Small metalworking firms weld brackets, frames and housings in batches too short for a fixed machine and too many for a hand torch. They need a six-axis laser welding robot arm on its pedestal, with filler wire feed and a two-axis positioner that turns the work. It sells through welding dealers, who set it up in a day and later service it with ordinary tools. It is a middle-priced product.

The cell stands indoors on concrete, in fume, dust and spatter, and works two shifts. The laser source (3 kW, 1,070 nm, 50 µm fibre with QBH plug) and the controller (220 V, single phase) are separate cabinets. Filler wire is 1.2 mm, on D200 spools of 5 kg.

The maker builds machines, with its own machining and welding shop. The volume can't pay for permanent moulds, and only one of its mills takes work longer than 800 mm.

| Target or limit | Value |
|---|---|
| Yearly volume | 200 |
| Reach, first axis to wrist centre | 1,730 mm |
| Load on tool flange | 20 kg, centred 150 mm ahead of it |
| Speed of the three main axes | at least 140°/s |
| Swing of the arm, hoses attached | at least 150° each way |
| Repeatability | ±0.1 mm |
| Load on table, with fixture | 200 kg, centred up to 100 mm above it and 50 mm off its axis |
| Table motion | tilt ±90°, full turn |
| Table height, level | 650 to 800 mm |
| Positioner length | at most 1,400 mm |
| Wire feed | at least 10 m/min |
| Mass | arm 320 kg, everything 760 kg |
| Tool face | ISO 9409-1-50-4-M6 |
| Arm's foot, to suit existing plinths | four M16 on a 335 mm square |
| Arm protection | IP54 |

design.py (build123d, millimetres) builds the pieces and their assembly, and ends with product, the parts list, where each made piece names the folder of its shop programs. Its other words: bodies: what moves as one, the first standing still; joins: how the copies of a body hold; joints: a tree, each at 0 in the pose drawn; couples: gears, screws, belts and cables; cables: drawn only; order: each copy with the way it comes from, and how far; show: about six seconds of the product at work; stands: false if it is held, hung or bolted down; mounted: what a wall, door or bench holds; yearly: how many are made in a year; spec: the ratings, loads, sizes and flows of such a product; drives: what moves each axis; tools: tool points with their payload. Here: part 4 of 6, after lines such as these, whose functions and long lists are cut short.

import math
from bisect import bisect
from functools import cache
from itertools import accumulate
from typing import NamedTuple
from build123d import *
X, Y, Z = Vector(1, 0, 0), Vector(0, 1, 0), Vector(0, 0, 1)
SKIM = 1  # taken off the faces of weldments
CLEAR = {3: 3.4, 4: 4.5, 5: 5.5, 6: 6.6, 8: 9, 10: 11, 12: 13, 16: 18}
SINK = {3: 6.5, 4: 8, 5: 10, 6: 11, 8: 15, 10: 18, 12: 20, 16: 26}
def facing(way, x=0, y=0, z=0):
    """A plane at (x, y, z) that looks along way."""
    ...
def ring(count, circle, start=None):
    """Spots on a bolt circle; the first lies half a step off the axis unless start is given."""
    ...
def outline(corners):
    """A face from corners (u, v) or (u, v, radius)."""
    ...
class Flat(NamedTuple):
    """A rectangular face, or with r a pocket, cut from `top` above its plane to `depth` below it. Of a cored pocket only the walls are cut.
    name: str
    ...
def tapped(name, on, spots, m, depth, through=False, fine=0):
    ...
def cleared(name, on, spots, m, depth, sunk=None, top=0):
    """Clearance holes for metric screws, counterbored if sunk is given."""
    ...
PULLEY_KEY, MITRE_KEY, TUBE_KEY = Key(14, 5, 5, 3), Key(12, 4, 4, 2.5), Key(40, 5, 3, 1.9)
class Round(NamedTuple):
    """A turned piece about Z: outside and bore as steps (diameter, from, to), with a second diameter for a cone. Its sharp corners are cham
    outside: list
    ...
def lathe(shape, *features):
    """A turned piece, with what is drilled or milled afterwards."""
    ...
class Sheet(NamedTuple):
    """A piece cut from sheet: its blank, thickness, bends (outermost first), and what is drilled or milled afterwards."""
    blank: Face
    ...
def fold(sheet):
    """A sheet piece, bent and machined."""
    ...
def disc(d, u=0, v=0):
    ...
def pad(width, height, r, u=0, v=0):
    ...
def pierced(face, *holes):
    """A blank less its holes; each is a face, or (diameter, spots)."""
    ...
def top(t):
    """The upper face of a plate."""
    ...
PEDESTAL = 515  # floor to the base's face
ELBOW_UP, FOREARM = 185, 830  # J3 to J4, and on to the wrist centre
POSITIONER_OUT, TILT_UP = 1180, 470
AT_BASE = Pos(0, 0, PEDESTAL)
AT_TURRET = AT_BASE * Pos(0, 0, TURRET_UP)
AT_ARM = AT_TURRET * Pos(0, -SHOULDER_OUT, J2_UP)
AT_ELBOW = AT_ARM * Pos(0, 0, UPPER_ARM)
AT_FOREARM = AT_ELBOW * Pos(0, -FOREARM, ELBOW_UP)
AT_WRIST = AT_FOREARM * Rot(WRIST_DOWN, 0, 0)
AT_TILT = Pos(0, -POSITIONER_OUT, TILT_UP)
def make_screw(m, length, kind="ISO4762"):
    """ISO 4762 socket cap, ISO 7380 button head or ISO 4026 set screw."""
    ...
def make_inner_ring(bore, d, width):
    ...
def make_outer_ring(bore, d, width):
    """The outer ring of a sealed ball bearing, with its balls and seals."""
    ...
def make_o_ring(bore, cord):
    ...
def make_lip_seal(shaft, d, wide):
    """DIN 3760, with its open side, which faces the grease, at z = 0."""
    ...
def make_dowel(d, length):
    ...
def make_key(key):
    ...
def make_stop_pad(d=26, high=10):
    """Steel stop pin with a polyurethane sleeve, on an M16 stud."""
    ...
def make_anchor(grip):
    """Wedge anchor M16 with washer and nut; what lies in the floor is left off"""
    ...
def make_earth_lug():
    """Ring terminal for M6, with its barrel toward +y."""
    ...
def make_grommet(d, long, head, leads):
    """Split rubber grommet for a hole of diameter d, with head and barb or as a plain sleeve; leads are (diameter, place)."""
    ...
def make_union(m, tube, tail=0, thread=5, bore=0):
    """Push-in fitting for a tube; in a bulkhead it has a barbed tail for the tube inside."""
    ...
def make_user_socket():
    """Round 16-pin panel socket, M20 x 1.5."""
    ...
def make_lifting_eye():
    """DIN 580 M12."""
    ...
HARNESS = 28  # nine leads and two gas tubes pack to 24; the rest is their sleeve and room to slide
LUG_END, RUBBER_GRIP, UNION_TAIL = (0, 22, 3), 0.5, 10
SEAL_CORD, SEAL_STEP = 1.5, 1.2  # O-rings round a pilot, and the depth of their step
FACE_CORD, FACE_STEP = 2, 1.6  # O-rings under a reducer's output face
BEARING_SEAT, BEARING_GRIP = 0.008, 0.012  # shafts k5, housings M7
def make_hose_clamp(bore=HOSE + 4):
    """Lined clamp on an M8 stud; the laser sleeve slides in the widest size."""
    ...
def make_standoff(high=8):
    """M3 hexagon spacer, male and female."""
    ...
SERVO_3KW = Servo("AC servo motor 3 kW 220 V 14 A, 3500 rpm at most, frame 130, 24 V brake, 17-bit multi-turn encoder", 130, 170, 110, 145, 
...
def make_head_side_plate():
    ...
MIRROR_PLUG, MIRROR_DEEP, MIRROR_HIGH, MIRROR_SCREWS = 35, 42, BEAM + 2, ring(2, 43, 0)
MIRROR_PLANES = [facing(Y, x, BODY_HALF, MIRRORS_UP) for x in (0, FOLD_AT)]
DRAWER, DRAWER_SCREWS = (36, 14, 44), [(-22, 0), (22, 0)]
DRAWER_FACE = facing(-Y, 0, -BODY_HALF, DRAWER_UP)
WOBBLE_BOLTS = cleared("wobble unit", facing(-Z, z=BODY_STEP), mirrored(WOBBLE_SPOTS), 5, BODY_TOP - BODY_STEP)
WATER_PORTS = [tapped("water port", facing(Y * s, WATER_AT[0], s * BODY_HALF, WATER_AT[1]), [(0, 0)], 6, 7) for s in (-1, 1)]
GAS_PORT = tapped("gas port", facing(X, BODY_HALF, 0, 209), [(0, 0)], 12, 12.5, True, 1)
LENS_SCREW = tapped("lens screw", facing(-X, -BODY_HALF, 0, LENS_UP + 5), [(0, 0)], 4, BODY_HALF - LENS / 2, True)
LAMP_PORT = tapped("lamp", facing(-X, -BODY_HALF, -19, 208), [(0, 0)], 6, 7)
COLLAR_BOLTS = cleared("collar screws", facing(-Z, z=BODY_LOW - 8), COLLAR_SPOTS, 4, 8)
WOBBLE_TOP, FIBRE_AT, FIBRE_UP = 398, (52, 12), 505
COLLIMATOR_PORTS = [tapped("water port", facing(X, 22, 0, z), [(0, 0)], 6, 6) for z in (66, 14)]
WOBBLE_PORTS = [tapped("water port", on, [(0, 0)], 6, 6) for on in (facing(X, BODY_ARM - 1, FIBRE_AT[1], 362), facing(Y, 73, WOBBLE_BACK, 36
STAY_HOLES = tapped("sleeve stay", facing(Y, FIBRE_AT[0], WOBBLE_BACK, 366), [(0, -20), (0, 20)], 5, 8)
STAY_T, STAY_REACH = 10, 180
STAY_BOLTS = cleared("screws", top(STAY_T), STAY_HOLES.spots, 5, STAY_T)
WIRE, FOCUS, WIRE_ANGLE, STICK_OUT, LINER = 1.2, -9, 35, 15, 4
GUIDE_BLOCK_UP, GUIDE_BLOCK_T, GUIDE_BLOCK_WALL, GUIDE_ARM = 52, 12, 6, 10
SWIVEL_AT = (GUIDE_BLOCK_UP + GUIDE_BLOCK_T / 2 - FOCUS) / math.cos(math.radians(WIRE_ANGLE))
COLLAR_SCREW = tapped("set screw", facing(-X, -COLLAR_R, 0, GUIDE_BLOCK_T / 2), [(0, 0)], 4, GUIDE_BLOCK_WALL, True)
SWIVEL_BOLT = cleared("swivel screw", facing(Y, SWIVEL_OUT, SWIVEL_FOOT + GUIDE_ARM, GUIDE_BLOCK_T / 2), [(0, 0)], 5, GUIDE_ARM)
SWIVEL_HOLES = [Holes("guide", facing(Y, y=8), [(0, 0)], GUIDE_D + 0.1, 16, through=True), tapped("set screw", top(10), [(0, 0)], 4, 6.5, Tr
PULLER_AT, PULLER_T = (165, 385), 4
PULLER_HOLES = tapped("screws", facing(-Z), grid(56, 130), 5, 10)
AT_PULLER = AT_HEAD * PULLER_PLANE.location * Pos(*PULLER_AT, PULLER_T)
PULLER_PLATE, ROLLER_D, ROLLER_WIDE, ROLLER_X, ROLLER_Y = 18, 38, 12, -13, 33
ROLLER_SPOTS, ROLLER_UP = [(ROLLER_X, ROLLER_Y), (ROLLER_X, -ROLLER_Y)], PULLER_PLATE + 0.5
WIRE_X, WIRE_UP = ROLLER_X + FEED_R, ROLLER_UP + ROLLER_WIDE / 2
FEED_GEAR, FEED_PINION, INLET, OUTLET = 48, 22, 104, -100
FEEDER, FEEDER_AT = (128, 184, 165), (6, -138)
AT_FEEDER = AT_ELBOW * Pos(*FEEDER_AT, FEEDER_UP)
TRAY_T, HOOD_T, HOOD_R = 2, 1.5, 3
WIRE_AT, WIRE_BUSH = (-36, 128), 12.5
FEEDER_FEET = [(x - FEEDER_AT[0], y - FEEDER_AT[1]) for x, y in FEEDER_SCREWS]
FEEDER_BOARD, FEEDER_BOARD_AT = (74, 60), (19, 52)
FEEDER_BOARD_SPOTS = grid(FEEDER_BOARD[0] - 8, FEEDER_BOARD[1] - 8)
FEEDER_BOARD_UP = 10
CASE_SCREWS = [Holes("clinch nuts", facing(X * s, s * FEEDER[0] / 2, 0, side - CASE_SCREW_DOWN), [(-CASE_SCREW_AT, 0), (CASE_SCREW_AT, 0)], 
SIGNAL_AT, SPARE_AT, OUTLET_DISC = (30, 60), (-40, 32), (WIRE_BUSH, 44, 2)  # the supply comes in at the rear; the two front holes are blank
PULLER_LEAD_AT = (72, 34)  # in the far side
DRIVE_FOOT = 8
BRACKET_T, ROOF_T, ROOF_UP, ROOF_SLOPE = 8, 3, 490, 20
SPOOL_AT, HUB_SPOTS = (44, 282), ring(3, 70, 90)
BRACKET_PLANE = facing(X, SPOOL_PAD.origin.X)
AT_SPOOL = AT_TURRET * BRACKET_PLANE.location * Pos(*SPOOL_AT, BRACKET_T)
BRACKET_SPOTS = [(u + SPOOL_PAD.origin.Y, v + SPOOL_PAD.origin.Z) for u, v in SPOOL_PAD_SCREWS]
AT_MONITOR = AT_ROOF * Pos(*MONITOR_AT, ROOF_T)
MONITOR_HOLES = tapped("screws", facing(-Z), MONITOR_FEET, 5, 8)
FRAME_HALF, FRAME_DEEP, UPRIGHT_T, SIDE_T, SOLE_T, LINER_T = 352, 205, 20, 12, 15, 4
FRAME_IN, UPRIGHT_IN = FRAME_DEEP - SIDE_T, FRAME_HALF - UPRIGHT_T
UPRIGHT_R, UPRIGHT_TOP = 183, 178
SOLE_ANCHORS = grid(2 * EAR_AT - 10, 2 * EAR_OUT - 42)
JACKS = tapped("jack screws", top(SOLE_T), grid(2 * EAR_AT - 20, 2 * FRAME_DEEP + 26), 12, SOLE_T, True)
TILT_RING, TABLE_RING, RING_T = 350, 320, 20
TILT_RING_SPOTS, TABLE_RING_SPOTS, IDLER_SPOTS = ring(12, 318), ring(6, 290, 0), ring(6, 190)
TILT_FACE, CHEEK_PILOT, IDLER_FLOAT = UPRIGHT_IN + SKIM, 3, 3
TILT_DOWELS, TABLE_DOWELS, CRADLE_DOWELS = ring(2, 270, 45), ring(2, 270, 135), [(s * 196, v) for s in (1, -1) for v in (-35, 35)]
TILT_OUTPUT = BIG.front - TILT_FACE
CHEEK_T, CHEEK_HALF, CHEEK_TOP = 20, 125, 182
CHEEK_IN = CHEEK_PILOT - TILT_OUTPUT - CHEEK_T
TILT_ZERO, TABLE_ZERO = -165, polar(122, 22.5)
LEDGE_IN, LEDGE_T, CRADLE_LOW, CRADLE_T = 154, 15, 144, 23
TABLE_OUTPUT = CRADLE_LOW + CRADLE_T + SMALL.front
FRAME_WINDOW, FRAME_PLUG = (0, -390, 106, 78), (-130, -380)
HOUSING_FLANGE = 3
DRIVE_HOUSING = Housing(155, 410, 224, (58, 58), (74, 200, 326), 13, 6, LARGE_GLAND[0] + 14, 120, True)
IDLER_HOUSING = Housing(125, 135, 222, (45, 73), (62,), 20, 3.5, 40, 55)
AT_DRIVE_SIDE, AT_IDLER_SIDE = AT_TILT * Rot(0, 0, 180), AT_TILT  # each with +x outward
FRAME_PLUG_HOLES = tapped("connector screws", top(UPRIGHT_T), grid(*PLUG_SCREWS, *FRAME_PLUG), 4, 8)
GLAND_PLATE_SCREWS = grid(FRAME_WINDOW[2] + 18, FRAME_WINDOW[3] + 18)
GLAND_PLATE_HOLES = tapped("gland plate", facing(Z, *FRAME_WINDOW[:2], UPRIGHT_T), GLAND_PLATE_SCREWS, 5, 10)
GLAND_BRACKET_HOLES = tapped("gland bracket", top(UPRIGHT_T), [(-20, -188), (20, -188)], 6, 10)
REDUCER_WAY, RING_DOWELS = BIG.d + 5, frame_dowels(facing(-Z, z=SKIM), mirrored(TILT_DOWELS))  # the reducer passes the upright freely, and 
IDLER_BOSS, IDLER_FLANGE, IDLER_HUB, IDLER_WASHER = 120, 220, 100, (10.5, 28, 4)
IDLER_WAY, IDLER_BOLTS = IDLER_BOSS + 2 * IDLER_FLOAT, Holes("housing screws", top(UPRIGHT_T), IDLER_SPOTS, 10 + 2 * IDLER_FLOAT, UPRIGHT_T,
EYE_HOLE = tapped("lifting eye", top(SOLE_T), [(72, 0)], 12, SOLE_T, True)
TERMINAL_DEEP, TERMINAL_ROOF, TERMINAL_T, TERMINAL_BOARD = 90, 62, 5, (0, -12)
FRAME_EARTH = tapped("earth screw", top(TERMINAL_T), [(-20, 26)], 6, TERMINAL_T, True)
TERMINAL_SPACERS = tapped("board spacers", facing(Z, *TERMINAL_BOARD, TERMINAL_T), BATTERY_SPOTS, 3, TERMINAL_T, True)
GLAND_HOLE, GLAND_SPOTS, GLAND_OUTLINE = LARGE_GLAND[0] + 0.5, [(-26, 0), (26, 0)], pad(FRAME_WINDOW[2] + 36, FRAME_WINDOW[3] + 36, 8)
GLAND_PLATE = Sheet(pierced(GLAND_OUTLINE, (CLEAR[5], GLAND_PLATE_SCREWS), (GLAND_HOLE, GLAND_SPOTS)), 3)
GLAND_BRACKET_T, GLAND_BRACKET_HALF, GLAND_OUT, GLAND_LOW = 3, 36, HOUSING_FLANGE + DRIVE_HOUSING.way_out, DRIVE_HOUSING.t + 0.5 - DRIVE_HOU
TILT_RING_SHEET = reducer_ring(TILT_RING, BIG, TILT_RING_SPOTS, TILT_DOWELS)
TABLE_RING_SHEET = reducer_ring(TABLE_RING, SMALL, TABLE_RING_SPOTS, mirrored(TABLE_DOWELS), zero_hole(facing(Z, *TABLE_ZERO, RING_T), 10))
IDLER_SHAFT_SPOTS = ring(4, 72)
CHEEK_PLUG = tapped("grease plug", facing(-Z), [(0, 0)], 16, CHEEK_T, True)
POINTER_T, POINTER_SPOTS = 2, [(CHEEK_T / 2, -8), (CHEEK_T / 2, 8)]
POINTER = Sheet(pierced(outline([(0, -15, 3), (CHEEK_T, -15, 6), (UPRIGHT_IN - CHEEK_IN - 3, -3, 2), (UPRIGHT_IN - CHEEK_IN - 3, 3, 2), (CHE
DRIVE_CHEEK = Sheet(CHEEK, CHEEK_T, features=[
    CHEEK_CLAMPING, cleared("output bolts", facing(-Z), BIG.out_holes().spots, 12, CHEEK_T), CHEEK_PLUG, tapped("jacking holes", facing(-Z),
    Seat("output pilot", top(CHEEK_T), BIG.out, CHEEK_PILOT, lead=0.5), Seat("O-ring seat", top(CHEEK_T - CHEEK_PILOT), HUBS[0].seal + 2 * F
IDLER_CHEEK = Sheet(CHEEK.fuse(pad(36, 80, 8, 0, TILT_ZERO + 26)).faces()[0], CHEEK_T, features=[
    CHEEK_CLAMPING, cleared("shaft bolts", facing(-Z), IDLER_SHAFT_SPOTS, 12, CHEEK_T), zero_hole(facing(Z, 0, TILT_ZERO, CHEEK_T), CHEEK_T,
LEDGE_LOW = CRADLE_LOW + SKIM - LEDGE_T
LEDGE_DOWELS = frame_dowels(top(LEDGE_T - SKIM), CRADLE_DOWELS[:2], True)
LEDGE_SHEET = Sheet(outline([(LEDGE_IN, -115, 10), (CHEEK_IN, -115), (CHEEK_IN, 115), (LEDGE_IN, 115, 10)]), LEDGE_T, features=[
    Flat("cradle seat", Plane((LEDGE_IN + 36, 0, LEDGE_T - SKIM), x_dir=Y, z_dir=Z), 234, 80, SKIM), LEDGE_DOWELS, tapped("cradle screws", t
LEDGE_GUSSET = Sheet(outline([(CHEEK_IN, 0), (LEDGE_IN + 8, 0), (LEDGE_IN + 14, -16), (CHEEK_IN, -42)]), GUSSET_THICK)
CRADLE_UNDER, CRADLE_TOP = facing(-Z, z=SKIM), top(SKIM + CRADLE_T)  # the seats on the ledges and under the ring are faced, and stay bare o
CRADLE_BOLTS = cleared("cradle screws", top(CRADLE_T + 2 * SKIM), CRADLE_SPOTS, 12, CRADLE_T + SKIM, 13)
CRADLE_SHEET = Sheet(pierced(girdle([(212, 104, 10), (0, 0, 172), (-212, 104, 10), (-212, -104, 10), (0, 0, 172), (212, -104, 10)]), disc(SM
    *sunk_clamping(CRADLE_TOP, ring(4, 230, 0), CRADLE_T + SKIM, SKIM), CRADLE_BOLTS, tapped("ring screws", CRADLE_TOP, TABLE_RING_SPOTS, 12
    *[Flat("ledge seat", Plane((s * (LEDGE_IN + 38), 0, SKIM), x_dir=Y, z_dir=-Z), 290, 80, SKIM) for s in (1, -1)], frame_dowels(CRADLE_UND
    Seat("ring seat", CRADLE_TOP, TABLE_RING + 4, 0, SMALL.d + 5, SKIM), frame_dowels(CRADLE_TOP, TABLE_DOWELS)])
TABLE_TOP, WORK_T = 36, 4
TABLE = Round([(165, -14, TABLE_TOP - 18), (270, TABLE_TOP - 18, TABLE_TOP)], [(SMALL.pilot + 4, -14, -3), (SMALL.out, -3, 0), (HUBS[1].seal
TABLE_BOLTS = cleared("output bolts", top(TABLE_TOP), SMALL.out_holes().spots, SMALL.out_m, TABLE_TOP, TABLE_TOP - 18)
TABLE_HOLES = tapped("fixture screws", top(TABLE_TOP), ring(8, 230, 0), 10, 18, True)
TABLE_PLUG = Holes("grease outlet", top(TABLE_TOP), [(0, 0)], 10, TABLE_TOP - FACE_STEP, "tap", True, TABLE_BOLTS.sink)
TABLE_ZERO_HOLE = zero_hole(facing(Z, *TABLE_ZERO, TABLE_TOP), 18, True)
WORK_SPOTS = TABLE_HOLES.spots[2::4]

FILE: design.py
WORK_SHEET = Sheet(pierced(pad(450, 450, 4), (CLEAR[10], TABLE_HOLES.spots), disc(SINK[10]), (8, [TABLE_ZERO, *[(u, v) for u in range(-200, 201, 100) for v in range(-200, 201, 100) if u]])), WORK_T)

# The table's motor hangs on a neck, from the reducer's flange down
NECK_D, NECK_PILOT, NECK_LOW, NECK_SPIGOT, NECK_BORE = 78, 70, -46, 4, 36
MOTOR_FLANGE_LOW, MOTOR_FLANGE_ROOM = -69, 12
TABLE_NECK = Round([(NECK_PILOT - 0.04, NECK_LOW - NECK_SPIGOT, NECK_LOW), (NECK_D, NECK_LOW, -SMALL.adapter), (SMALL.d - 0.5, -SMALL.adapter, 0)],
                   [(NECK_BORE, NECK_LOW - NECK_SPIGOT, -SMALL.rear - 2), *sealed_bore(SMALL.pilot, -SMALL.rear - 2, 0, 1)], 0.3)
NECK_HOLES = [adapter_holes(SMALL)[0], tapped("flange screws", facing(-Z, z=NECK_LOW - NECK_SPIGOT), ring(6, 54), 6, 11),
              tapped("grease inlet", facing(X, NECK_D / 2, 0, -32), [(0, 0)], 8, (NECK_D - NECK_BORE) / 2 + 1, True)]
MOTOR_FLANGE_FLOOR = MOTOR_FLANGE_LOW + MOTOR_FLANGE_ROOM
MOTOR_FLANGE = Round([(162, MOTOR_FLANGE_LOW, NECK_LOW)], [*sealed_bore(SERVO_2KW.pilot, MOTOR_FLANGE_LOW, MOTOR_FLANGE_FLOOR, -1), (NECK_BORE, MOTOR_FLANGE_FLOOR, NECK_LOW - NECK_SPIGOT),
                                                           *sealed_bore(NECK_PILOT, NECK_LOW - NECK_SPIGOT, NECK_LOW, 1)], 0.3)
MOTOR_FLANGE_HOLES = [cleared("flange screws", facing(-Z, z=MOTOR_FLANGE_FLOOR), NECK_HOLES[1].spots, 6, NECK_LOW - NECK_SPIGOT - MOTOR_FLANGE_FLOOR),
                      tapped("motor bolts", facing(-Z, z=MOTOR_FLANGE_LOW), ring(4, SERVO_2KW.circle), SERVO_2KW.m, 12)]
CONDUIT_SEAT = Flat("stay seat", facing(-Y, 0, -79, (MOTOR_FLANGE_LOW + NECK_LOW) / 2), 40, 26, 2)
CONDUIT_STAY_HOLES = tapped("stay screws", CONDUIT_SEAT.on, [(-10, 0), (10, 0)], 6, 12)
CONDUIT_CLAMP = tapped("clamp", top(STAY_T), [(-70, -150)], 8, STAY_T, True)
CONDUIT_STAY_BOLTS = cleared("screws", top(STAY_T), CONDUIT_STAY_HOLES.spots, 6, STAY_T)
CONDUIT_STAY = Sheet(outline([(20, 11, 4), (-40, 11, 10), (-84, -162, 6), (-62, -162, 6), (-22, -11, 8), (20, -11, 4)]), STAY_T, features=[CONDUIT_STAY_BOLTS, CONDUIT_CLAMP])

# The idler, outward from its cheek
BEARING_2210 = (50, 90, 23)  # self-aligning
IDLER_GAP = TILT_FACE + TILT_OUTPUT
IDLER_SEAT = IDLER_GAP + 6
IDLER_END = IDLER_SEAT + BEARING_2210[2] + IDLER_FLOAT + 1
IDLER_SHAFT = Round([(IDLER_HUB - 0.12, 0, 28), (58, 28, IDLER_SEAT), (BEARING_2210[0] + BEARING_SEAT, IDLER_SEAT, IDLER_SEAT + BEARING_2210[2] - 0.5)], edge=1)
IDLER_SHAFT_HOLES = tapped("cheek screws", facing(-Z), IDLER_SHAFT_SPOTS, 12, 28, True)
IDLER_END_HOLE = tapped("end screw", top(IDLER_SEAT + BEARING_2210[2] - 0.5), [(0, 0)], 12, 24)
IDLER_BEARING_HOUSING = Round([(IDLER_FLANGE, IDLER_GAP - 12, IDLER_GAP), (IDLER_BOSS - 0.12, IDLER_GAP, IDLER_END)],
                              [(80, IDLER_GAP - 12, IDLER_SEAT - IDLER_FLOAT), (BEARING_2210[1] + 0.02, IDLER_SEAT - IDLER_FLOAT, IDLER_END)], 1)
IDLER_HOLES = tapped("screws", facing(-Z, z=IDLER_GAP - 12), IDLER_SPOTS, 10, 12, True)
END_WASHER = Sheet(pierced(disc(60), disc(CLEAR[12])), 5)


def make_tilt_ring():
    return fold(TILT_RING_SHEET)


def make_table_ring():
    return fold(TABLE_RING_SHEET)


def make_drive_cheek():
    return fold(DRIVE_CHEEK)


def make_tilt_pointer():
    return fold(POINTER)


def make_idler_cheek():
    return fold(IDLER_CHEEK)


def make_cradle_ledge():
    return fold(LEDGE_SHEET)


def make_ledge_gusset():
    return fold(LEDGE_GUSSET)


def make_cradle_plate():
    return fold(CRADLE_SHEET)


def make_table():
    return lathe(TABLE, TABLE_BOLTS, TABLE_HOLES, TABLE_PLUG, TABLE_ZERO_HOLE)


def make_table_neck():
    return lathe(TABLE_NECK, *NECK_HOLES)


def make_table_motor_flange():
    return lathe(MOTOR_FLANGE, *MOTOR_FLANGE_HOLES, CONDUIT_SEAT, CONDUIT_STAY_HOLES)


def make_conduit_stay():
    """Takes the conduit's pull off the table motor's plugs."""
    return fold(CONDUIT_STAY)


def make_work_plate():
    return fold(WORK_SHEET)


def make_idler_shaft():
    return lathe(IDLER_SHAFT, IDLER_SHAFT_HOLES, IDLER_END_HOLE)


def make_idler_housing():
    return lathe(IDLER_BEARING_HOUSING, IDLER_HOLES)


def make_end_washer():
    return fold(END_WASHER)


# ---------------------------------------------------------------- where the units sit

def on(frame, plane):
    return frame * plane.location


def each(frame, places):
    return [frame * place for place in places]


def spots(frame, points, height=0):
    return [frame * Pos(u, v, height) for u, v in points]


FLIP = Rot(180, 0, 0)
AT_J1_MOTOR = on(AT_TURRET, J1_MOTOR)
AT_PINION = AT_J1_MOTOR * Rot(0, 0, 90)
AT_J1_INPUT = AT_TURRET * Rot(0, 0, J1_MOTOR_ANGLE + 180 / J1_GEAR_TEETH)
AT_J2, AT_J3 = on(AT_ARM, facing(-X, J2_OUTPUT)), on(AT_ELBOW, facing(-X, J3_OUTPUT))
AT_TILT_GEAR, AT_TABLE = on(AT_DRIVE_SIDE, facing(-X, -TILT_OUTPUT)), AT_TILT * Pos(0, 0, TABLE_OUTPUT)
AT_J2_MOTOR, AT_TILT_MOTOR = AT_J2 * Pos(0, 0, BIG.motor()), AT_TILT_GEAR * Pos(0, 0, BIG.motor())
AT_NECK = AT_TABLE * Pos(0, 0, SMALL.back())
AT_J3_MOTOR, AT_TABLE_MOTOR = (at * Rot(0, 0, 180) for at in (AT_J3 * Pos(0, 0, SMALL.motor()), AT_NECK * Pos(0, 0, MOTOR_FLANGE_LOW)))
AT_J4 = on(AT_ELBOW, J4_AXIS.offset(J4_SEAT))
AT_DRIVE_TUBE = on(AT_ELBOW, facing(Y, y=J4_HUB - J4_SEAT, z=ELBOW_UP))
AT_ELBOW_REAR = on(AT_ELBOW, ELBOW_REAR)
AT_J4_MOTOR = AT_ELBOW_REAR * Pos(J4_MOTOR_OUT, 0)
AT_JUNCTION = on(AT_ELBOW, facing(Y, JUNCTION_AT[0], BOX_WALL - BOX_FRONT, ELBOW_UP + JUNCTION_AT[1]))
AT_J5_SIDE, AT_J6_SIDE = on(AT_FOREARM, J5_SIDE), on(AT_FOREARM, J6_SIDE)
AT_J5_MOTOR, AT_J6_MOTOR = AT_J5_SIDE * Pos(J5_MOTOR_AT, 0), AT_J6_SIDE * Pos(J6_MOTOR_AT, 0)
AT_J5, AT_J5_OUTPUT = on(AT_FOREARM, facing(-X, J5_OUTPUT)), on(AT_WRIST, facing(-X, J5_OUTPUT))
AT_J6, AT_TRUNNION = on(AT_WRIST, facing(-Y, y=-J6_OUTPUT)), on(AT_WRIST, WRIST_J6)
AT_J6_MITRE, AT_CROSS = on(AT_WRIST, facing(-Y)), on(AT_WRIST, facing(-X)) * Rot(0, 0, 180 / BEVEL_TEETH)
AT_MOUNT = AT_J6 * Pos(0, 0, FLANGE_THICK)
AT_MOUNT_PLATE = AT_MOUNT * Pos(0, 0, MOUNT_LONG)
AT_SIDES = [on(AT_HEAD, facing(X, x)) for x in (BODY_ARM, -BODY_HALF - SIDE_THICK)]
AT_IDLER = on(AT_IDLER_SIDE, facing(X, -TILT_OUTPUT))
AT_UPRIGHTS = [on(side, facing(X, UPRIGHT_IN)) for side in (AT_DRIVE_SIDE, AT_IDLER_SIDE)]
AT_CHEEKS = [on(side, facing(X, CHEEK_IN)) for side in (AT_DRIVE_SIDE, AT_IDLER_SIDE)]
AT_COVERS = [side * Pos(FRAME_HALF, 0, 0) for side in (AT_DRIVE_SIDE, AT_IDLER_SIDE)]
AT_TILT_RING, AT_SOLE, AT_CRADLE = on(AT_DRIVE_SIDE, facing(-X, TILT_FACE + SKIM)), Pos(0, -POSITIONER_OUT, 0), AT_TILT * Pos(0, 0, CRADLE_LOW - SKIM)
AT_TABLE_RING, AT_LEDGES = on(AT_CRADLE, CRADLE_TOP.offset(-SKIM)), [side * Pos(0, 0, LEDGE_LOW) for side in (AT_DRIVE_SIDE, AT_IDLER_SIDE)]
AT_POINTER, AT_GLAND_BRACKET = AT_DRIVE_SIDE * Pos(CHEEK_IN, 0, CHEEK_TOP), AT_COVERS[0] * Pos(0, 0, GLAND_LOW)
AT_FRAME_DOWELS = [*each(AT_UPRIGHTS[0], RING_DOWELS.places()), *[p for at in AT_LEDGES for p in each(at, LEDGE_DOWELS.places())], *spots(on(AT_CRADLE, CRADLE_TOP), TABLE_DOWELS)]
AT_BATTERY, AT_FEEDER_BOARD = AT_PLATE * Pos(*BATTERY_AT, -8) * FLIP, AT_FEEDER * Pos(*FEEDER_BOARD_AT, FEEDER_BOARD_UP)
PULLER_OUTLET = (AT_HEAD.inverse() * AT_PULLER * Pos(WIRE_X, OUTLET, WIRE_UP)).position
TOWARD_PULLER = AT_HEAD * Rot(0, 0, math.degrees(math.atan2(PULLER_OUTLET.Y, PULLER_OUTLET.X)))
AT_GUIDE_BLOCK, AT_GUIDE = TOWARD_PULLER * Pos(0, 0, GUIDE_BLOCK_UP), TOWARD_PULLER * Pos(0, 0, FOCUS) * Rot(0, WIRE_ANGLE, 0)
AT_SWIVEL, AT_COLLIMATOR, AT_STAY = on(AT_GUIDE, facing(-Y, z=SWIVEL_AT)), AT_HEAD * Pos(*FIBRE_AT, WOBBLE_TOP), on(AT_HEAD, STAY_HOLES.on)
AT_ROLLERS, AT_PRESSERS = spots(AT_PULLER, ROLLER_SPOTS, ROLLER_UP), [AT_PULLER * Pos(0, 0, WIRE_UP) * side for side in (Pos(), FLIP)]
AT_WATER = [*[on(AT_COLLIMATOR, port.on) for port in COLLIMATOR_PORTS], *[on(AT_HEAD, port.on) for port in (*WOBBLE_PORTS, *WATER_PORTS[::-1])]]  # in the order of the flow
AT_TERMINALS, AT_GLAND_GASKET = AT_UPRIGHTS[0] * Pos(*FRAME_WINDOW[:2], -TERMINAL_DEEP - TERMINAL_T), on(AT_UPRIGHTS[0], GLAND_PLATE_HOLES.on)
AT_GLAND_PLATE, AT_FRAME_BATTERY = AT_GLAND_GASKET * Pos(0, 0, GASKET_SET), on(AT_TERMINALS, TERMINAL_SPACERS.on.offset(8))
AT_COVER_WAY = on(AT_COVERS[1], facing(-Z, HOUSING_FLANGE + IDLER_HOUSING.way_out, 0, -IDLER_HOUSING.drop))
AT_GLANDS = [*spots(AT_GLAND_PLATE, GLAND_SPOTS, GLAND_PLATE.t), on(AT_GLAND_BRACKET, facing(-Z, GLAND_OUT))]
AT_CONDUIT_STAY = on(AT_NECK, CONDUIT_SEAT.on)
AT_HARNESS_CLAMPS = [*[on(AT_ARM, clamp.on) for clamp in HARNESS_CLAMPS], AT_CONDUIT_STAY * CONDUIT_CLAMP.heads()[0]]
AT_BELT_GUARD, AT_GUARD_TUBE = on(AT_ELBOW_REAR, BELT_GUARD_HOLES.on.offset(BELT_GUARD_UP)), on(AT_FOREARM, facing(Y, y=GUARD_FRONT))
AT_LUGS = [AT_BASE * BASE_EARTH.heads()[0] * Rot(0, 0, 180), AT_TERMINALS * FRAME_EARTH.heads()[0] * Rot(0, 0, 90)]
AT_BELT_COVER = AT_ELBOW_REAR * Pos(0, 0, GASKET_SET)
AT_LAMP_NECK = on(AT_HEAD, LAMP_PORT.on)
AT_OUTRIGGER = on(AT_TURRET, RIM_PAD)
AT_OUTRIGGER_CLAMP, AT_ELBOW_EYE = AT_OUTRIGGER * OUTRIGGER_CLAMP.heads()[0], on(AT_ELBOW, ELBOW_EYE.on)
AT_LIFTING_PLATE = on(AT_ELBOW, LIFTING_PLATE_HOLES.on)
AT_ARM_CLAMPS = [on(AT_ARM, clamp.on) for clamp in ARM_CLAMPS]
AT_BUSHES = [on(AT_FEEDER, facing(Y * s, x, s * FEEDER[1] / 2, z)) for x, z in (WIRE_AT, SIGNAL_AT) for s in (1, -1)]
AT_WIRE_OUTLET, AT_SPARE_BUSH = AT_BUSHES[1] * Pos(0, 0, OUTLET_DISC[2]), on(AT_FEEDER, facing(-Y, SPARE_AT[0], -FEEDER[1] / 2, SPARE_AT[1]))
AT_SIDE_BUSH = on(AT_FEEDER, facing(-X, -FEEDER[0] / 2, *PULLER_LEAD_AT))
UP_THE_SHAFT, IN_ITS_STEP = Pos(0, 0, PULLEY_UP), Pos(0, 0, SEAL_STEP / 2)
AT_PULLEYS = {"j4 rotor": AT_J4_MOTOR * UP_THE_SHAFT, "j4 input": AT_DRIVE_TUBE * Pos(0, 0, PULLEY_PLANE), "j5 rotor": AT_J5_MOTOR * UP_THE_SHAFT, "j5 input": AT_J5_SIDE * UP_THE_SHAFT,
              "j6 rotor": AT_J6_MOTOR * UP_THE_SHAFT, "j6 shaft": AT_CROSS * Pos(0, 0, WRIST_PULLEY)}


# ---------------------------------------------------------------- screws
# Cap screws are of class 12.9. All screws go in with medium threadlocker; grease plugs and gear screws with thread sealant, and the wrist's flanges with liquid gasket.

class Fixing(NamedTuple):
    m: int
    length: int
    body: str
    places: list
    kind: str = "ISO4762"


def radial(frame, tip, z, length):
    """A set screw along +y whose tip bears at that radius."""
    return [on(frame, facing(Y, y=tip + length, z=z))]


def motor_screws(s, body, frame, length):
    return Fixing(s.m, length, body, each(frame, s.bolts().heads()))


def gear_screw(s, body, frame):
    return Fixing(6, 25, body, [frame * Pos(0, 0, s.reach + 12)])


def inlet_plug(r, body, frame):
    return Fixing(r.port_m, 10, body, each(frame * Pos(0, 0, r.back()), adapter_port(r).heads()))


FLAT_14, FLAT_12 = SERVO_400.shaft / 2 - 1, BEVEL_BORE / 2 - 1
SCREWS = {
    "Base bolt": Fixing(16, 40, "ground", each(AT_BASE, BASE_BOLT_HOLES.heads())),
    "J1 carrier bolt": Fixing(12, 40, "ground", each(AT_BASE, CARRIER_BOLTS.heads())),
    "Connector plate screw": Fixing(5, 14, "ground", spots(AT_PLATE, PLATE_SCREWS, PLATE_THICK)),
    "Base earth screw": Fixing(6, 10, "ground", [AT_LUGS[0] * Pos(0, 0, 1)]),

    "Base connector screw": Fixing(4, 8, "ground", each(AT_PLATE, PLUG_HOLES.places(4))),
    "Battery board screw": Fixing(3, 6, "ground", spots(AT_BATTERY, BATTERY_SPOTS, 1.6)),
    "Frame battery screw": Fixing(3, 6, "ground", spots(AT_FRAME_BATTERY, BATTERY_SPOTS, 1.6)),
    "Gland plate screw": Fixing(5, 12, "ground", spots(AT_GLAND_PLATE, GLAND_PLATE_SCREWS, GLAND_PLATE.t)),
    "J1 case bolt": Fixing(10, 40, "turret", [p * FLIP for p in spots(AT_TURRET, J1_CASE_SPOTS, -J1_FLANGE)]),
    "J1 stop pin": Fixing(16, 16, "turret", each(AT_TURRET, J1_STOP_PIN.heads())),
    "Lower clamp screw": Fixing(6, 20, "ground", each(AT_BASE, LOWER_CLAMP_BOLTS.heads())),
    "Upper clamp screw": Fixing(6, 20, "turret", each(AT_TURRET, TURRET_CLAMP_HOLES.places(UPPER_CLAMP_HIGH))),
    "J1 grease plug": Fixing(10, 10, "turret", each(AT_TURRET, J1_GREASE.heads())),
    "J1 outlet plug": Fixing(10, 10, "ground", each(AT_BASE, BASE_OUTLET.places(-0.5)), "ISO4026"),
    "Outrigger screw": Fixing(10, 25, "turret", each(AT_TURRET, OUTRIGGER_HOLES.places(OUTRIGGER_T))),
    "Centre gear screw": Fixing(5, 25, "j1 input", each(AT_J1_INPUT, CENTRE_GEAR_HOLES.heads())),
    "Pinion set screw": Fixing(6, 8, "j1 rotor", [on(AT_PINION, PINION_SCREW.on.offset(-1))], "ISO4026"),
    "J1 motor screw": motor_screws(SERVO_2KW, "turret", AT_J1_MOTOR, 22),
    "J2 case bolt": Fixing(10, 65, "turret", spots(AT_J2, BIG.case_spots(), -BIG.front)),
    "J2 motor screw": motor_screws(SERVO_3KW, "turret", AT_J2_MOTOR, 20),
    "J2 gear screw": gear_screw(SERVO_3KW, "j2 rotor", AT_J2_MOTOR),
    "J2 output bolt": Fixing(12, 40, "upper arm", each(AT_ARM, HUBS[0].bolts().heads())),
    "J3 output bolt": Fixing(10, 35, "upper arm", each(AT_ARM, HUBS[1].bolts().heads())),
    "Arm grease plug": Fixing(10, 10, "upper arm", [p for hub in HUBS for p in each(AT_ARM, hub.plugs().heads())]),
    "J2 inlet plug": inlet_plug(BIG, "turret", AT_J2),
    "J3 inlet plug": inlet_plug(SMALL, "elbow", AT_J3),
    "Tilt inlet plug": inlet_plug(BIG, "ground", AT_TILT_GEAR),
    "Table inlet plug": Fixing(8, 8, "cradle", each(AT_NECK, NECK_HOLES[2].places(-0.5)), "ISO4026"),
    "Table grease plug": Fixing(10, 10, "table", each(AT_TABLE, TABLE_PLUG.heads())),
    "Wrist grease plug": Fixing(8, 8, "wrist", [AT_WRIST * port.places(-0.5)[0] for port in WRIST_PORTS], "ISO4026"),
    "Belt guard screw": Fixing(3, 6, "elbow", spots(AT_BELT_GUARD, BELT_GUARD_SPOTS, BELT_GUARD.t), "ISO7380"),
    "J3 case bolt": Fixing(6, 55, "elbow", spots(AT_J3, SMALL.case_spots(), -SMALL.front)),
    "J3 motor screw": motor_screws(SERVO_1K5, "elbow", AT_J3_MOTOR, 18),
    "J3 gear screw": gear_screw(SERVO_1K5, "j3 rotor", AT_J3_MOTOR),
    "Lifting plate screw": Fixing(3, 6, "elbow", spots(AT_LIFTING_PLATE, LIFTING_PLATE_HOLES.spots, LIFTING_PLATE.t), "ISO7380"),
    "J4 case bolt": Fixing(6, 22, "elbow", each(AT_ELBOW, J4_BOLTS.heads())),
    "Drive tube screw": Fixing(4, 12, "j4 input", each(AT_DRIVE_TUBE, DRIVE_TUBE_HOLES.heads())),
    "Bearing plate screw": Fixing(5, 16, "elbow", each(AT_ELBOW_REAR, BEARING_PLATE_HOLES.heads())),
    "J4 motor screw": motor_screws(SERVO_400, "elbow", AT_J4_MOTOR, 12),
    "J4 tension screw": Fixing(5, 14, "elbow", spots(AT_J4_MOTOR, J4_PLATE_SPOTS, PLATE)),
    "J4 motor set screw": Fixing(4, 6, "j4 rotor", radial(AT_PULLEYS["j4 rotor"], FLAT_14, 7, 6), "ISO4026"),
    "J4 pulley set screw": Fixing(4, 6, "j4 input", radial(AT_PULLEYS["j4 input"], DRIVE_TUBE_FLAT.on.origin.Y, 7, 6), "ISO4026"),
    "Junction screw": Fixing(4, 16, "elbow", each(AT_ELBOW, JUNCTION_SCREWS.heads())),
    "Belt cover screw": Fixing(5, 50, "elbow", each(AT_BELT_COVER, BELT_COVER_SCREWS.heads())),
    "J4 output screw": Fixing(5, 25, "forearm", each(AT_J4, J4_FLANGE_HOLES.heads())),
    "J5 case screw": Fixing(4, 14, "forearm", [p * FLIP for p in each(AT_J5, WAVE_J5.case_holes().places(-WAVE_J5.flange))]),
    "J5 motor screw": motor_screws(SERVO_400, "forearm", AT_J5_MOTOR, 12),
    "J6 motor screw": motor_screws(SERVO_400, "forearm", AT_J6_MOTOR, 12),
    "J5 tension screw": Fixing(4, 12, "forearm", spots(AT_J5_MOTOR, MOTOR_PLATE_SPOTS, PLATE)),
    "J6 tension screw": Fixing(4, 12, "forearm", spots(AT_J6_MOTOR, MOTOR_PLATE_SPOTS, PLATE)),
    "J5 motor set screw": Fixing(4, 6, "j5 rotor", radial(AT_PULLEYS["j5 rotor"], FLAT_14, 7, 6), "ISO4026"),
    "J5 pulley set screw": Fixing(4, 6, "j5 input", radial(AT_PULLEYS["j5 input"], FLAT_14, 7, 6), "ISO4026"),
    "J6 motor set screw": Fixing(4, 6, "j6 rotor", radial(AT_PULLEYS["j6 rotor"], FLAT_14, 7, 6), "ISO4026"),
    "J6 pulley set screw": Fixing(4, 6, "j6 shaft", radial(AT_PULLEYS["j6 shaft"], FLAT_14, 7, 6), "ISO4026"),
    "Cross shaft set screw": Fixing(4, 5, "j6 shaft", radial(AT_CROSS, FLAT_12, BEVEL_BACK - 5, 5), "ISO4026"),
    "J6 input set screw": Fixing(4, 5, "j6 input", radial(AT_J6_MITRE, FLAT_12, BEVEL_BACK - 5, 5), "ISO4026"),
    "Side cover screw": Fixing(4, 30, "forearm", [p for side in (AT_J5_SIDE, AT_J6_SIDE) for p in each(side * Pos(0, 0, SIDE_GASKET_SET), SIDE_COVER_SCREWS.heads())]),
    "J5 output screw": Fixing(6, 16, "wrist", each(AT_WRIST, J5_BOLTS.places(J5_WASHER_T))),
    "Trunnion screw": Fixing(4, 16, "wrist", each(AT_TRUNNION, TRUNNION_HOLES.heads())),
    "J6 case screw": Fixing(5, 16, "wrist", each(AT_J6, WAVE_J6.case_holes().heads())),
    "Tool flange screw": Fixing(4, 12, "head", each(AT_J6, FLANGE_SCREWS.heads())),
    "Collision mount screw": Fixing(6, 25, "head", each(AT_MOUNT, MOUNT_BOLTS.heads())),
    "Mount plate screw": Fixing(6, 25, "head", each(AT_MOUNT_PLATE, MOUNT_PLATE_BOLTS.heads())),
    "Side plate screw": Fixing(5, 12, "head", [p * FLIP for p in spots(AT_SIDES[1], SIDE_SPOTS)]),
    "Bracket screw": Fixing(5, 16, "head", spots(AT_SIDES[0], SIDE_SPOTS, SIDE_THICK + PULLER_T)),
    "Head screw": Fixing(5, 14, "head", spots(AT_SIDES[0], SIDE_REAR_SPOTS, SIDE_THICK) + [p * FLIP for p in spots(AT_SIDES[1], SIDE_REAR_SPOTS)]),
    "Collar screw": Fixing(4, 14, "head", each(AT_HEAD, COLLAR_BOLTS.heads())),
    "Wobble unit screw": Fixing(5, 65, "head", each(AT_HEAD, WOBBLE_BOLTS.heads())),
    "Camera screw": Fixing(3, 10, "head", spots(AT_HEAD, ring(4, 54), BODY_TOP + 5)),
    "Mirror screw": Fixing(3, 10, "head", [p for plane in MIRROR_PLANES for p in spots(on(AT_HEAD, plane), MIRROR_SCREWS, 4)]),
    "Drawer screw": Fixing(3, 12, "head", spots(on(AT_HEAD, DRAWER_FACE), DRAWER_SCREWS, 6)),
    "Lens set screw": Fixing(4, 10, "head", each(AT_HEAD, LENS_SCREW.places(-1.03)), "ISO4026"),
    "Guide block screw": Fixing(4, 6, "head", each(AT_GUIDE_BLOCK, COLLAR_SCREW.places(-0.03)), "ISO4026"),
    "Guide set screw": Fixing(4, 6, "head", each(AT_SWIVEL, SWIVEL_HOLES[1].heads()), "ISO4026"),
    "Swivel screw": Fixing(5, 18, "head", each(AT_GUIDE_BLOCK, SWIVEL_BOLT.heads())),
    "Sleeve stay screw": Fixing(5, 16, "head", each(AT_STAY, STAY_BOLTS.heads())),
    "Puller screw": Fixing(5, 12, "head", each(AT_PULLER, PULLER_HOLES.places(PULLER_T))),
    "Roller screw": Fixing(5, 12, "feed roller", [AT_ROLLERS[0] * Pos(0, 0, ROLLER_WIDE + 2)]),
    "Second roller screw": Fixing(5, 12, "second roller", [AT_ROLLERS[1] * Pos(0, 0, ROLLER_WIDE + 2)]),
    "Feeder screw": Fixing(6, 20, "elbow", spots(AT_FEEDER, FEEDER_FEET, TRAY_T + DRIVE_FOOT)),
    "Feeder board screw": Fixing(3, 6, "elbow", spots(AT_FEEDER_BOARD, FEEDER_BOARD_SPOTS, 1.6)),
    "Feeder cover screw": Fixing(4, 6, "elbow", [p for holes in CASE_SCREWS for p in each(AT_FEEDER, holes.places(HOOD_T))], "ISO7380"),
    "Spool bracket bolt": Fixing(10, 20, "turret", spots(on(AT_TURRET, BRACKET_PLANE), BRACKET_SPOTS, BRACKET_T)),
    "Spool hub screw": Fixing(6, 20, "turret", [p * FLIP for p in spots(AT_SPOOL, HUB_SPOTS, -BRACKET_T)]),
    "Monitor screw": Fixing(5, 10, "turret", each(AT_MONITOR, MONITOR_HOLES.places(ROOF_T))),
    "Jack screw": Fixing(12, 45, "ground", each(AT_SOLE, JACKS.places(30))),
    "Frame earth screw": Fixing(6, 8, "ground", [AT_LUGS[1] * Pos(0, 0, 1)]),
    "Frame connector screw": Fixing(4, 10, "ground", each(AT_UPRIGHTS[0], FRAME_PLUG_HOLES.places(4))),
    "Tilt ring bolt": Fixing(12, 35, "ground", spots(AT_TILT_RING, TILT_RING_SPOTS, RING_T)),
    "Tilt case bolt": Fixing(10, 65, "ground", each(AT_TILT_GEAR * Pos(0, 0, BIG.back()), adapter_holes(BIG)[0].heads())),
    "Tilt motor screw": motor_screws(SERVO_2KW, "ground", AT_TILT_MOTOR, 20),
    "Tilt gear screw": gear_screw(SERVO_2KW, "tilt rotor", AT_TILT_MOTOR),
    "Idler housing bolt": Fixing(10, 35, "ground", each(AT_UPRIGHTS[1], IDLER_BOLTS.places(IDLER_WASHER[2]))),
    "Gland bracket screw": Fixing(6, 12, "ground", each(AT_UPRIGHTS[0], GLAND_BRACKET_HOLES.places(GLAND_BRACKET_T))),
    "Pointer screw": Fixing(4, 10, "cradle", spots(AT_POINTER, POINTER_SPOTS, POINTER_T), "ISO7380"),
    "Slotted cover screw": Fixing(5, 10, "ground", [p for at, h in zip(AT_COVERS, (DRIVE_HOUSING, IDLER_HOUSING)) for p in spots(on(at, facing(X)), h.screws(), HOUSING_FLANGE)], "ISO7380"),
    "Tilt output bolt": Fixing(12, 35, "cradle", each(AT_CHEEKS[0], DRIVE_CHEEK.features[1].heads())),
    "Tilt grease plug": Fixing(16, 16, "cradle", each(AT_CHEEKS[0], CHEEK_PLUG.heads())),
    "Idler shaft bolt": Fixing(12, 40, "cradle", each(AT_CHEEKS[1], IDLER_CHEEK.features[1].heads())),
    "Idler end screw": Fixing(12, 25, "cradle", each(AT_IDLER, IDLER_END_HOLE.places(5.5))),
    "Cradle bolt": Fixing(12, 25, "cradle", each(AT_CRADLE, CRADLE_BOLTS.heads())),
    "Table ring bolt": Fixing(12, 40, "cradle", spots(AT_TABLE_RING, TABLE_RING_SPOTS, RING_T)),
    "Table case bolt": Fixing(6, 50, "cradle", each(AT_NECK, NECK_HOLES[0].heads())),
    "Table motor screw": motor_screws(SERVO_2KW, "cradle", AT_TABLE_MOTOR, 22),
    "Neck screw": Fixing(6, 16, "cradle", each(AT_NECK, MOTOR_FLANGE_HOLES[0].heads())),
    "Conduit stay screw": Fixing(6, 20, "cradle", each(AT_CONDUIT_STAY, CONDUIT_STAY_BOLTS.heads())),
    "Table gear screw": gear_screw(SERVO_2KW, "table rotor", AT_TABLE_MOTOR),
    "Table output bolt": Fixing(10, 35, "table", each(AT_TABLE, TABLE_BOLTS.heads())),
    "Work plate screw": Fixing(10, 20, "table", spots(AT_TABLE, WORK_SPOTS, TABLE_TOP + WORK_T))}


def screws(name):
    fixing = SCREWS[name]
    return copies(make_screw(fixing.m, fixing.length, fixing.kind), *fixing.places)


def copies(piece, *places):
    return [Part(piece.wrapped.Moved(place.wrapped)) for place in places]


# ---------------------------------------------------------------- assembly

if __name__ == "__main__":
    assembly = Compound(children=[
        *copies(make_pedestal_foot(), Pos()),  # Pedestal foot
        *copies(make_pedestal_column(), Pos(0, 0, FOOT_THICK)),  # Pedestal column
        *copies(make_pedestal_top(), Pos(0, 0, PEDESTAL - TOP_THICK)),  # Pedestal top
        *copies(make_pedestal_gusset(), *[end * Rot(0, 0, a) * Pos(COLUMN / 2, GUSSET_THICK / 2) * Rot(90, 0, 0) for end in (Pos(0, 0, FOOT_THICK), Pos(0, 0, PEDESTAL - TOP_THICK) * FLIP) for a in range(0, 360, 90)]),  # Pedestal gusset
        *copies(make_anchor(FOOT_THICK), *spots(Pos(), FOOT_ANCHORS, FOOT_THICK), *spots(AT_SOLE, SOLE_ANCHORS, SOLE_T)),  # Floor anchor
        *copies(make_dowel(12, 24), *spots(AT_BASE, BASE_DOWELS, -12)),  # Base dowel
        *copies(make_base(), AT_BASE),  # Base
        *copies(make_j1_cable_tube(), AT_BASE * Pos(0, 0, DECK_UNDER)),  # J1 cable tube
        *copies(make_j1_cable_bush(), AT_BASE * Pos(0, 0, DECK_UNDER - TUBE_COLLAR) * FLIP, AT_TURRET * Pos(0, 0, GEAR_ROOF)),  # J1 cable bush
        *copies(make_lip_seal(*MAIN_SEAL), AT_BASE * Pos(0, 0, SEAL_FLOOR)),  # J1 main seal
        *copies(make_stop_pad(*J1_BUFFER), *each(AT_BASE, BASE_STOP.heads())),  # J1 buffer
        *copies(make_stop_pad(), *each(AT_TURRET, J2_STOPS.heads()), *each(AT_ELBOW, J3_STOP.heads())),  # Stop pad
        *copies(make_plate_gasket(), on(AT_BASE, BASE_REAR)),  # Plate gasket
        *copies(make_connector_plate(), AT_PLATE),  # Connector plate
        *copies(make_lower_cable_clamp(), AT_BASE),  # Lower cable clamp
        *copies(make_upper_cable_clamp(), AT_TURRET),  # Upper cable clamp
        *copies(make_heavy_connector(), *spots(AT_PLATE, PLUG_SPOTS, PLATE_THICK), AT_UPRIGHTS[0] * Pos(*FRAME_PLUG, UPRIGHT_T)),  # Heavy connector
        *copies(make_earth_lug(), *AT_LUGS),  # Earth lug
        *copies(make_user_socket(), *each(AT_PLATE, BASE_USER.heads()), *each(AT_ELBOW, ELBOW_USER.heads())),  # User socket
        *copies(make_union(12, 8, bore=6), on(AT_HEAD, GAS_PORT.on)),  # Head gas union
        *copies(make_union(12, 8, UNION_TAIL), *each(AT_PLATE, BASE_GAS.heads()), *each(AT_ELBOW, ELBOW_GAS.heads())),  # Gas union
        *copies(make_standoff(), *each(AT_PLATE, BATTERY_HOLES.heads()), *each(AT_TERMINALS, TERMINAL_SPACERS.heads())),  # Board spacer
        *copies(make_battery_board(), AT_BATTERY, AT_FRAME_BATTERY),  # Battery board
        *copies(make_j1_carrier(), AT_TURRET),  # J1 reducer carrier
        *copies(make_j1_case(), AT_TURRET),  # J1 reducer case
        *copies(make_j1_bearing(), *[AT_TURRET * Pos(0, 0, z) for z in J1_RACES]),  # J1 main bearing
        *copies(make_j1_input(), AT_J1_INPUT),  # J1 reducer input
        *copies(make_j1_centre_gear(), AT_J1_INPUT),  # J1 centre gear
        *copies(make_j1_pinion(), AT_PINION),  # J1 pinion
        *copies(make_turret(), AT_TURRET),  # Turret
        *copies(make_lip_seal(*TUBE_SEAL), AT_TURRET * Pos(0, 0, J1_GEAR_HIGH + 4)),  # J1 lip seal

        *copies(make_lifting_eye(), *[AT_TURRET * p * Rot(0, 0, a) for p, a in zip(TURRET_EYE.heads(), (0, 90))], *each(AT_IDLER_SIDE * Pos(UPRIGHT_IN, 0, UPRIGHT_TOP), EYE_HOLE.heads()), AT_ELBOW_EYE * Rot(0, 0, 90)),  # Lifting eye
        *copies(make_o_ring(CARRIER_SEAL, FACE_CORD), AT_BASE * Pos(0, 0, DECK_TOP - FACE_STEP / 2)),  # J1 carrier O-ring
        *copies(make_o_ring(CARRIER_OUTER_SEAL, FACE_CORD), AT_BASE * Pos(0, 0, DECK_TOP - FACE_STEP / 2)),  # J1 outer O-ring
        *copies(make_o_ring(J1_PILOT, SEAL_CORD), AT_TURRET * IN_ITS_STEP),  # J1 case O-ring
        *copies(make_o_ring(SERVO_2KW.pilot, SEAL_CORD), AT_J1_MOTOR * IN_ITS_STEP, AT_J2_MOTOR * IN_ITS_STEP, AT_TILT_MOTOR * IN_ITS_STEP, AT_TABLE_MOTOR * IN_ITS_STEP),  # Large pilot O-ring
        *copies(make_o_ring(SERVO_1K5.pilot, SEAL_CORD), AT_J3_MOTOR * IN_ITS_STEP),  # Small pilot O-ring
        *copies(make_sleeve_outrigger(), AT_OUTRIGGER),  # Sleeve outrigger
        *copies(make_hose_clamp(), AT_OUTRIGGER_CLAMP, *AT_ARM_CLAMPS, on(AT_ELBOW, ELBOW_CLAMP.on)),  # Hose clamp
        *copies(make_hose_clamp(HARNESS), *AT_HARNESS_CLAMPS),  # Harness clamp
        *copies(make_grommet(SKIRT_HOLE, 22, 0, [(HARNESS, (0, 0))]), on(AT_TURRET, SKIRT_WAY.offset(205))),  # Turret grommet
        *copies(make_stator(SERVO_2KW), AT_J1_MOTOR, AT_TILT_MOTOR, AT_TABLE_MOTOR),  # Servo 2 kW stator
        *copies(make_brake(SERVO_2KW), AT_J1_MOTOR, AT_TILT_MOTOR, AT_TABLE_MOTOR),  # Servo 2 kW brake
        *copies(make_encoder(SERVO_2KW), AT_J1_MOTOR, AT_TILT_MOTOR, AT_TABLE_MOTOR),  # Servo 2 kW encoder
        *copies(make_rotor(SERVO_2KW), AT_J1_MOTOR, AT_TILT_MOTOR, AT_TABLE_MOTOR),  # Servo 2 kW rotor
        *copies(make_stator(SERVO_3KW), AT_J2_MOTOR),  # Servo 3 kW stator
        *copies(make_brake(SERVO_3KW), AT_J2_MOTOR),  # Servo 3 kW brake
        *copies(make_encoder(SERVO_3KW), AT_J2_MOTOR),  # Servo 3 kW encoder
        *copies(make_rotor(SERVO_3KW), AT_J2_MOTOR),  # Servo 3 kW rotor
        *copies(make_stator(SERVO_1K5), AT_J3_MOTOR),  # Servo 1500 W stator
        *copies(make_brake(SERVO_1K5), AT_J3_MOTOR),  # Servo 1500 W brake
        *copies(make_encoder(SERVO_1K5), AT_J3_MOTOR),  # Servo 1500 W encoder
        *copies(make_rotor(SERVO_1K5), AT_J3_MOTOR),  # Servo 1500 W rotor
        *copies(make_stator(SERVO_400), AT_J4_MOTOR, AT_J5_MOTOR, AT_J6_MOTOR),  # Servo 400 W stator
        *copies(make_brake(SERVO_400), AT_J4_MOTOR, AT_J5_MOTOR, AT_J6_MOTOR),  # Servo 400 W brake
        *copies(make_encoder(SERVO_400), AT_J4_MOTOR, AT_J5_MOTOR, AT_J6_MOTOR),  # Servo 400 W encoder
        *copies(make_rotor(SERVO_400), AT_J4_MOTOR, AT_J5_MOTOR, AT_J6_MOTOR),  # Servo 400 W rotor
        *copies(make_cycloid_case(BIG), AT_J2, AT_TILT_GEAR),  # Large reducer case
        *copies(make_cycloid_bearing(BIG), *[AT_J2 * Pos(0, 0, z) for z in BIG.races()], *[AT_TILT_GEAR * Pos(0, 0, z) for z in BIG.races()]),  # Large main bearing
        *copies(make_cycloid_output(BIG), AT_J2, AT_TILT_GEAR),  # Large reducer output
        *copies(make_input_gear(BIG, BIG.servo), AT_J2_MOTOR, AT_TILT_MOTOR),  # Large input gear
        *copies(make_large_motor_adapter(), AT_J2 * Pos(0, 0, BIG.back()), AT_TILT_GEAR * Pos(0, 0, BIG.back())),  # Large motor adapter
        *copies(make_o_ring(BIG.pilot, SEAL_CORD), AT_J2 * Pos(0, 0, BIG.back() - SEAL_STEP / 2), AT_TILT_GEAR * Pos(0, 0, BIG.back() - SEAL_STEP / 2)),  # Large adapter O-ring
        *copies(make_cycloid_case(SMALL), AT_J3, AT_TABLE),  # Small reducer case
        *copies(make_cycloid_bearing(SMALL), *[AT_J3 * Pos(0, 0, z) for z in SMALL.races()], *[AT_TABLE * Pos(0, 0, z) for z in SMALL.races()]),  # Small main bearing
        *copies(make_cycloid_output(SMALL), AT_J3, AT_TABLE),  # Small reducer output
        *copies(make_input_gear(SMALL, SMALL.servo), AT_J3_MOTOR),  # Small input gear
        *copies(make_small_motor_adapter(), AT_J3 * Pos(0, 0, SMALL.back())),  # Small motor adapter
        *copies(make_o_ring(SMALL.pilot, SEAL_CORD), AT_J3 * Pos(0, 0, SMALL.back() - SEAL_STEP / 2), AT_TABLE * Pos(0, 0, SMALL.back() - SEAL_STEP / 2)),  # Small adapter O-ring
        *copies(make_upper_arm(), AT_ARM),  # Upper arm
        *copies(make_o_ring(HUBS[0].seal, FACE_CORD), AT_J2 * Pos(0, 0, FACE_STEP / 2), AT_TILT_GEAR * Pos(0, 0, FACE_STEP / 2)),  # Large output O-ring
        *copies(make_o_ring(HUBS[1].seal, FACE_CORD), AT_J3 * Pos(0, 0, FACE_STEP / 2), AT_TABLE * Pos(0, 0, FACE_STEP / 2)),  # Small output O-ring
        *copies(make_elbow_housing(), AT_ELBOW),  # Elbow housing
        *copies(make_lifting_plate(), AT_LIFTING_PLATE),  # Lifting plate
        *copies(make_j4_case(), AT_J4),  # J4 reducer case
        *copies(make_j4_crossed_roller(), AT_J4),  # J4 crossed roller
        *copies(make_j4_flexspline(), AT_J4),  # J4 flexspline
        *copies(make_j4_wave_generator(), AT_J4),  # J4 wave generator
        *copies(make_j4_drive_tube(), AT_DRIVE_TUBE),  # J4 drive tube
        *copies(make_inner_ring(*BEARING_6808), AT_ELBOW_REAR * Pos(0, 0, -2.5)),  # Drive tube bearing inner ring
        *copies(make_outer_ring(*BEARING_6808), AT_ELBOW_REAR * Pos(0, 0, -2.5)),  # Drive tube bearing outer ring
        *copies(make_j4_bearing_plate(), AT_ELBOW_REAR),  # J4 bearing plate
        *copies(make_j4_motor_seal(), AT_J4_MOTOR * Pos(0, 0, -1 - MOTOR_SEAL.t)),  # J4 motor seal
        *copies(make_j4_motor_plate(), AT_J4_MOTOR),  # J4 motor plate
        *copies(make_pulley(J4_MOTOR_TEETH, SERVO_400.shaft), AT_PULLEYS["j4 rotor"]),  # J4 motor pulley
        *copies(make_pulley(J4_TEETH, BEARING_6808[0]), AT_PULLEYS["j4 input"]),  # J4 pulley
        *copies(make_pulley(WRIST_TEETH, SERVO_400.shaft), AT_PULLEYS["j5 rotor"], AT_PULLEYS["j5 input"], AT_PULLEYS["j6 rotor"], AT_PULLEYS["j6 shaft"]),  # Wrist pulley
        *copies(make_belt(J4_TEETH, J4_MOTOR_TEETH, J4_MOTOR_OUT), AT_ELBOW_REAR * UP_THE_SHAFT),  # J4 belt
        *copies(make_belt(WRIST_TEETH, WRIST_TEETH, J5_MOTOR_AT), AT_J5_SIDE * UP_THE_SHAFT),  # J5 belt
        *copies(make_belt(WRIST_TEETH, WRIST_TEETH, J6_MOTOR_AT), AT_J6_SIDE * UP_THE_SHAFT),  # J6 belt
        *copies(make_key(TUBE_KEY), AT_DRIVE_TUBE * TUBE_KEY.place(TUBE_KEY_AT)),  # Drive tube key
        *copies(make_standoff(BELT_GUARD_UP), *each(AT_ELBOW_REAR, BELT_GUARD_HOLES.heads())),  # Guard spacer
        *copies(make_j4_belt_guard(), AT_BELT_GUARD),  # J4 belt guard
        *copies(make_junction(), AT_JUNCTION),  # Junction
        *copies(make_belt_gasket(), AT_ELBOW_REAR),  # Belt gasket
        *copies(make_belt_cover(), AT_BELT_COVER),  # Belt cover
        *copies(make_grommet(LEAD_HOLE.d, COVER_WALL, 31, J3_LEADS), on(AT_BELT_COVER, LEAD_HOLE.on)),  # J3 lead grommet
        *copies(make_grommet(J4_LEAD_HOLE.d, WING_THICK, 0, J4_LEADS), *each(AT_ELBOW, J4_LEAD_HOLE.heads())),  # J4 lead grommet
        *copies(make_grommet(HARNESS_HOLE.d, 14, 0, [(HARNESS, (0, 0))]), *each(AT_ELBOW, HARNESS_HOLE.heads())),  # Harness grommet
        *copies(make_forearm(), AT_FOREARM),  # Forearm
        *copies(make_j4_guard_tube(), AT_GUARD_TUBE),  # J4 guard tube
        *copies(make_j4_cable_bush(), AT_GUARD_TUBE * FLIP, AT_GUARD_TUBE * Pos(0, 0, GUARD_LONG)),  # J4 cable bush
        *copies(make_wrist_motor_plate(), AT_J5_MOTOR, AT_J6_MOTOR),  # Wrist motor plate
        *copies(make_side_gasket(), AT_J5_SIDE, AT_J6_SIDE),  # Side gasket
        *copies(make_side_cover(), AT_J5_SIDE * Pos(0, 0, SIDE_GASKET_SET), AT_J6_SIDE * Pos(0, 0, SIDE_GASKET_SET)),  # Side cover
        *copies(make_wave_case(WAVE_J5), AT_J5),  # J5 reducer case
        *copies(make_crossed_roller(WAVE_J5.out), AT_J5 * Pos(0, 0, -15)),  # J5 crossed roller
        *copies(make_flexspline(WAVE_J5), AT_J5_OUTPUT),  # J5 flexspline
        *copies(make_wave_generator(WAVE_J5), AT_J5 * Rot(0, 0, 180)),  # J5 wave generator
        *copies(make_wave_case(WAVE_J6), AT_J6),  # J6 reducer case
        *copies(make_crossed_roller(WAVE_J6.out), AT_J6 * Pos(0, 0, -15)),  # J6 crossed roller
        *copies(make_flexspline(WAVE_J6), AT_J6),  # J6 flexspline
        *copies(make_wave_generator(WAVE_J6, MITRE_KEY), AT_J6),  # J6 wave generator
        *copies(make_wrist_housing(), AT_WRIST),  # Wrist housing
        *copies(make_j5_washer_ring(), on(AT_WRIST, J5_BOLTS.on)),  # J5 washer ring
        *copies(make_wrist_trunnion(), AT_TRUNNION),  # Wrist trunnion
        *copies(make_inner_ring(*BEARING_6816), AT_TRUNNION),  # Trunnion bearing inner ring
        *copies(make_outer_ring(*BEARING_6816), AT_TRUNNION),  # Trunnion bearing outer ring
        *copies(make_j6_cross_shaft(), AT_CROSS),  # J6 cross shaft
        *copies(make_inner_ring(*BEARING_6902), *[AT_TRUNNION * Pos(0, 0, z) for z in (TRUNNION_IN, TRUNNION_OUT - 7)]),  # Cross shaft bearing inner ring
        *copies(make_outer_ring(*BEARING_6902), *[AT_TRUNNION * Pos(0, 0, z) for z in (TRUNNION_IN, TRUNNION_OUT - 7)]),  # Cross shaft bearing outer ring
        *copies(make_lip_seal(*CROSS_SEAL), AT_TRUNNION * Pos(0, 0, CROSS_SEAL_BACK - CROSS_SEAL[2])),  # Cross shaft seal
        *copies(make_shaft_spacer(), AT_CROSS),  # Shaft spacer
        *copies(make_mitre_gear(1), AT_CROSS),  # Mitre gear
        *copies(make_mitre_gear(-1), AT_J6_MITRE),  # Input mitre gear
        *copies(make_mitre_spacer(), AT_J6_MITRE),  # Mitre spacer
        *copies(make_key(MITRE_KEY), *[at * MITRE_KEY.place(MITRE_KEY_AT) for at in (AT_CROSS, AT_J6_MITRE)]),  # Mitre key
        *copies(make_key(PULLEY_KEY), AT_CROSS * PULLEY_KEY.place(PULLEY_KEY_AT)),  # Pulley key
        *copies(make_tool_flange(), AT_J6),  # Tool flange
        *copies(make_dowel(6, 12), *each(AT_J6, TOOL_DOWEL.places(-7))),  # Tool dowel
        *copies(make_collision_mount(), AT_MOUNT),  # Collision mount
        *copies(make_mount_plate(), AT_MOUNT_PLATE),  # Mount plate
        *copies(make_head_side_plate(), *AT_SIDES),  # Head side plate
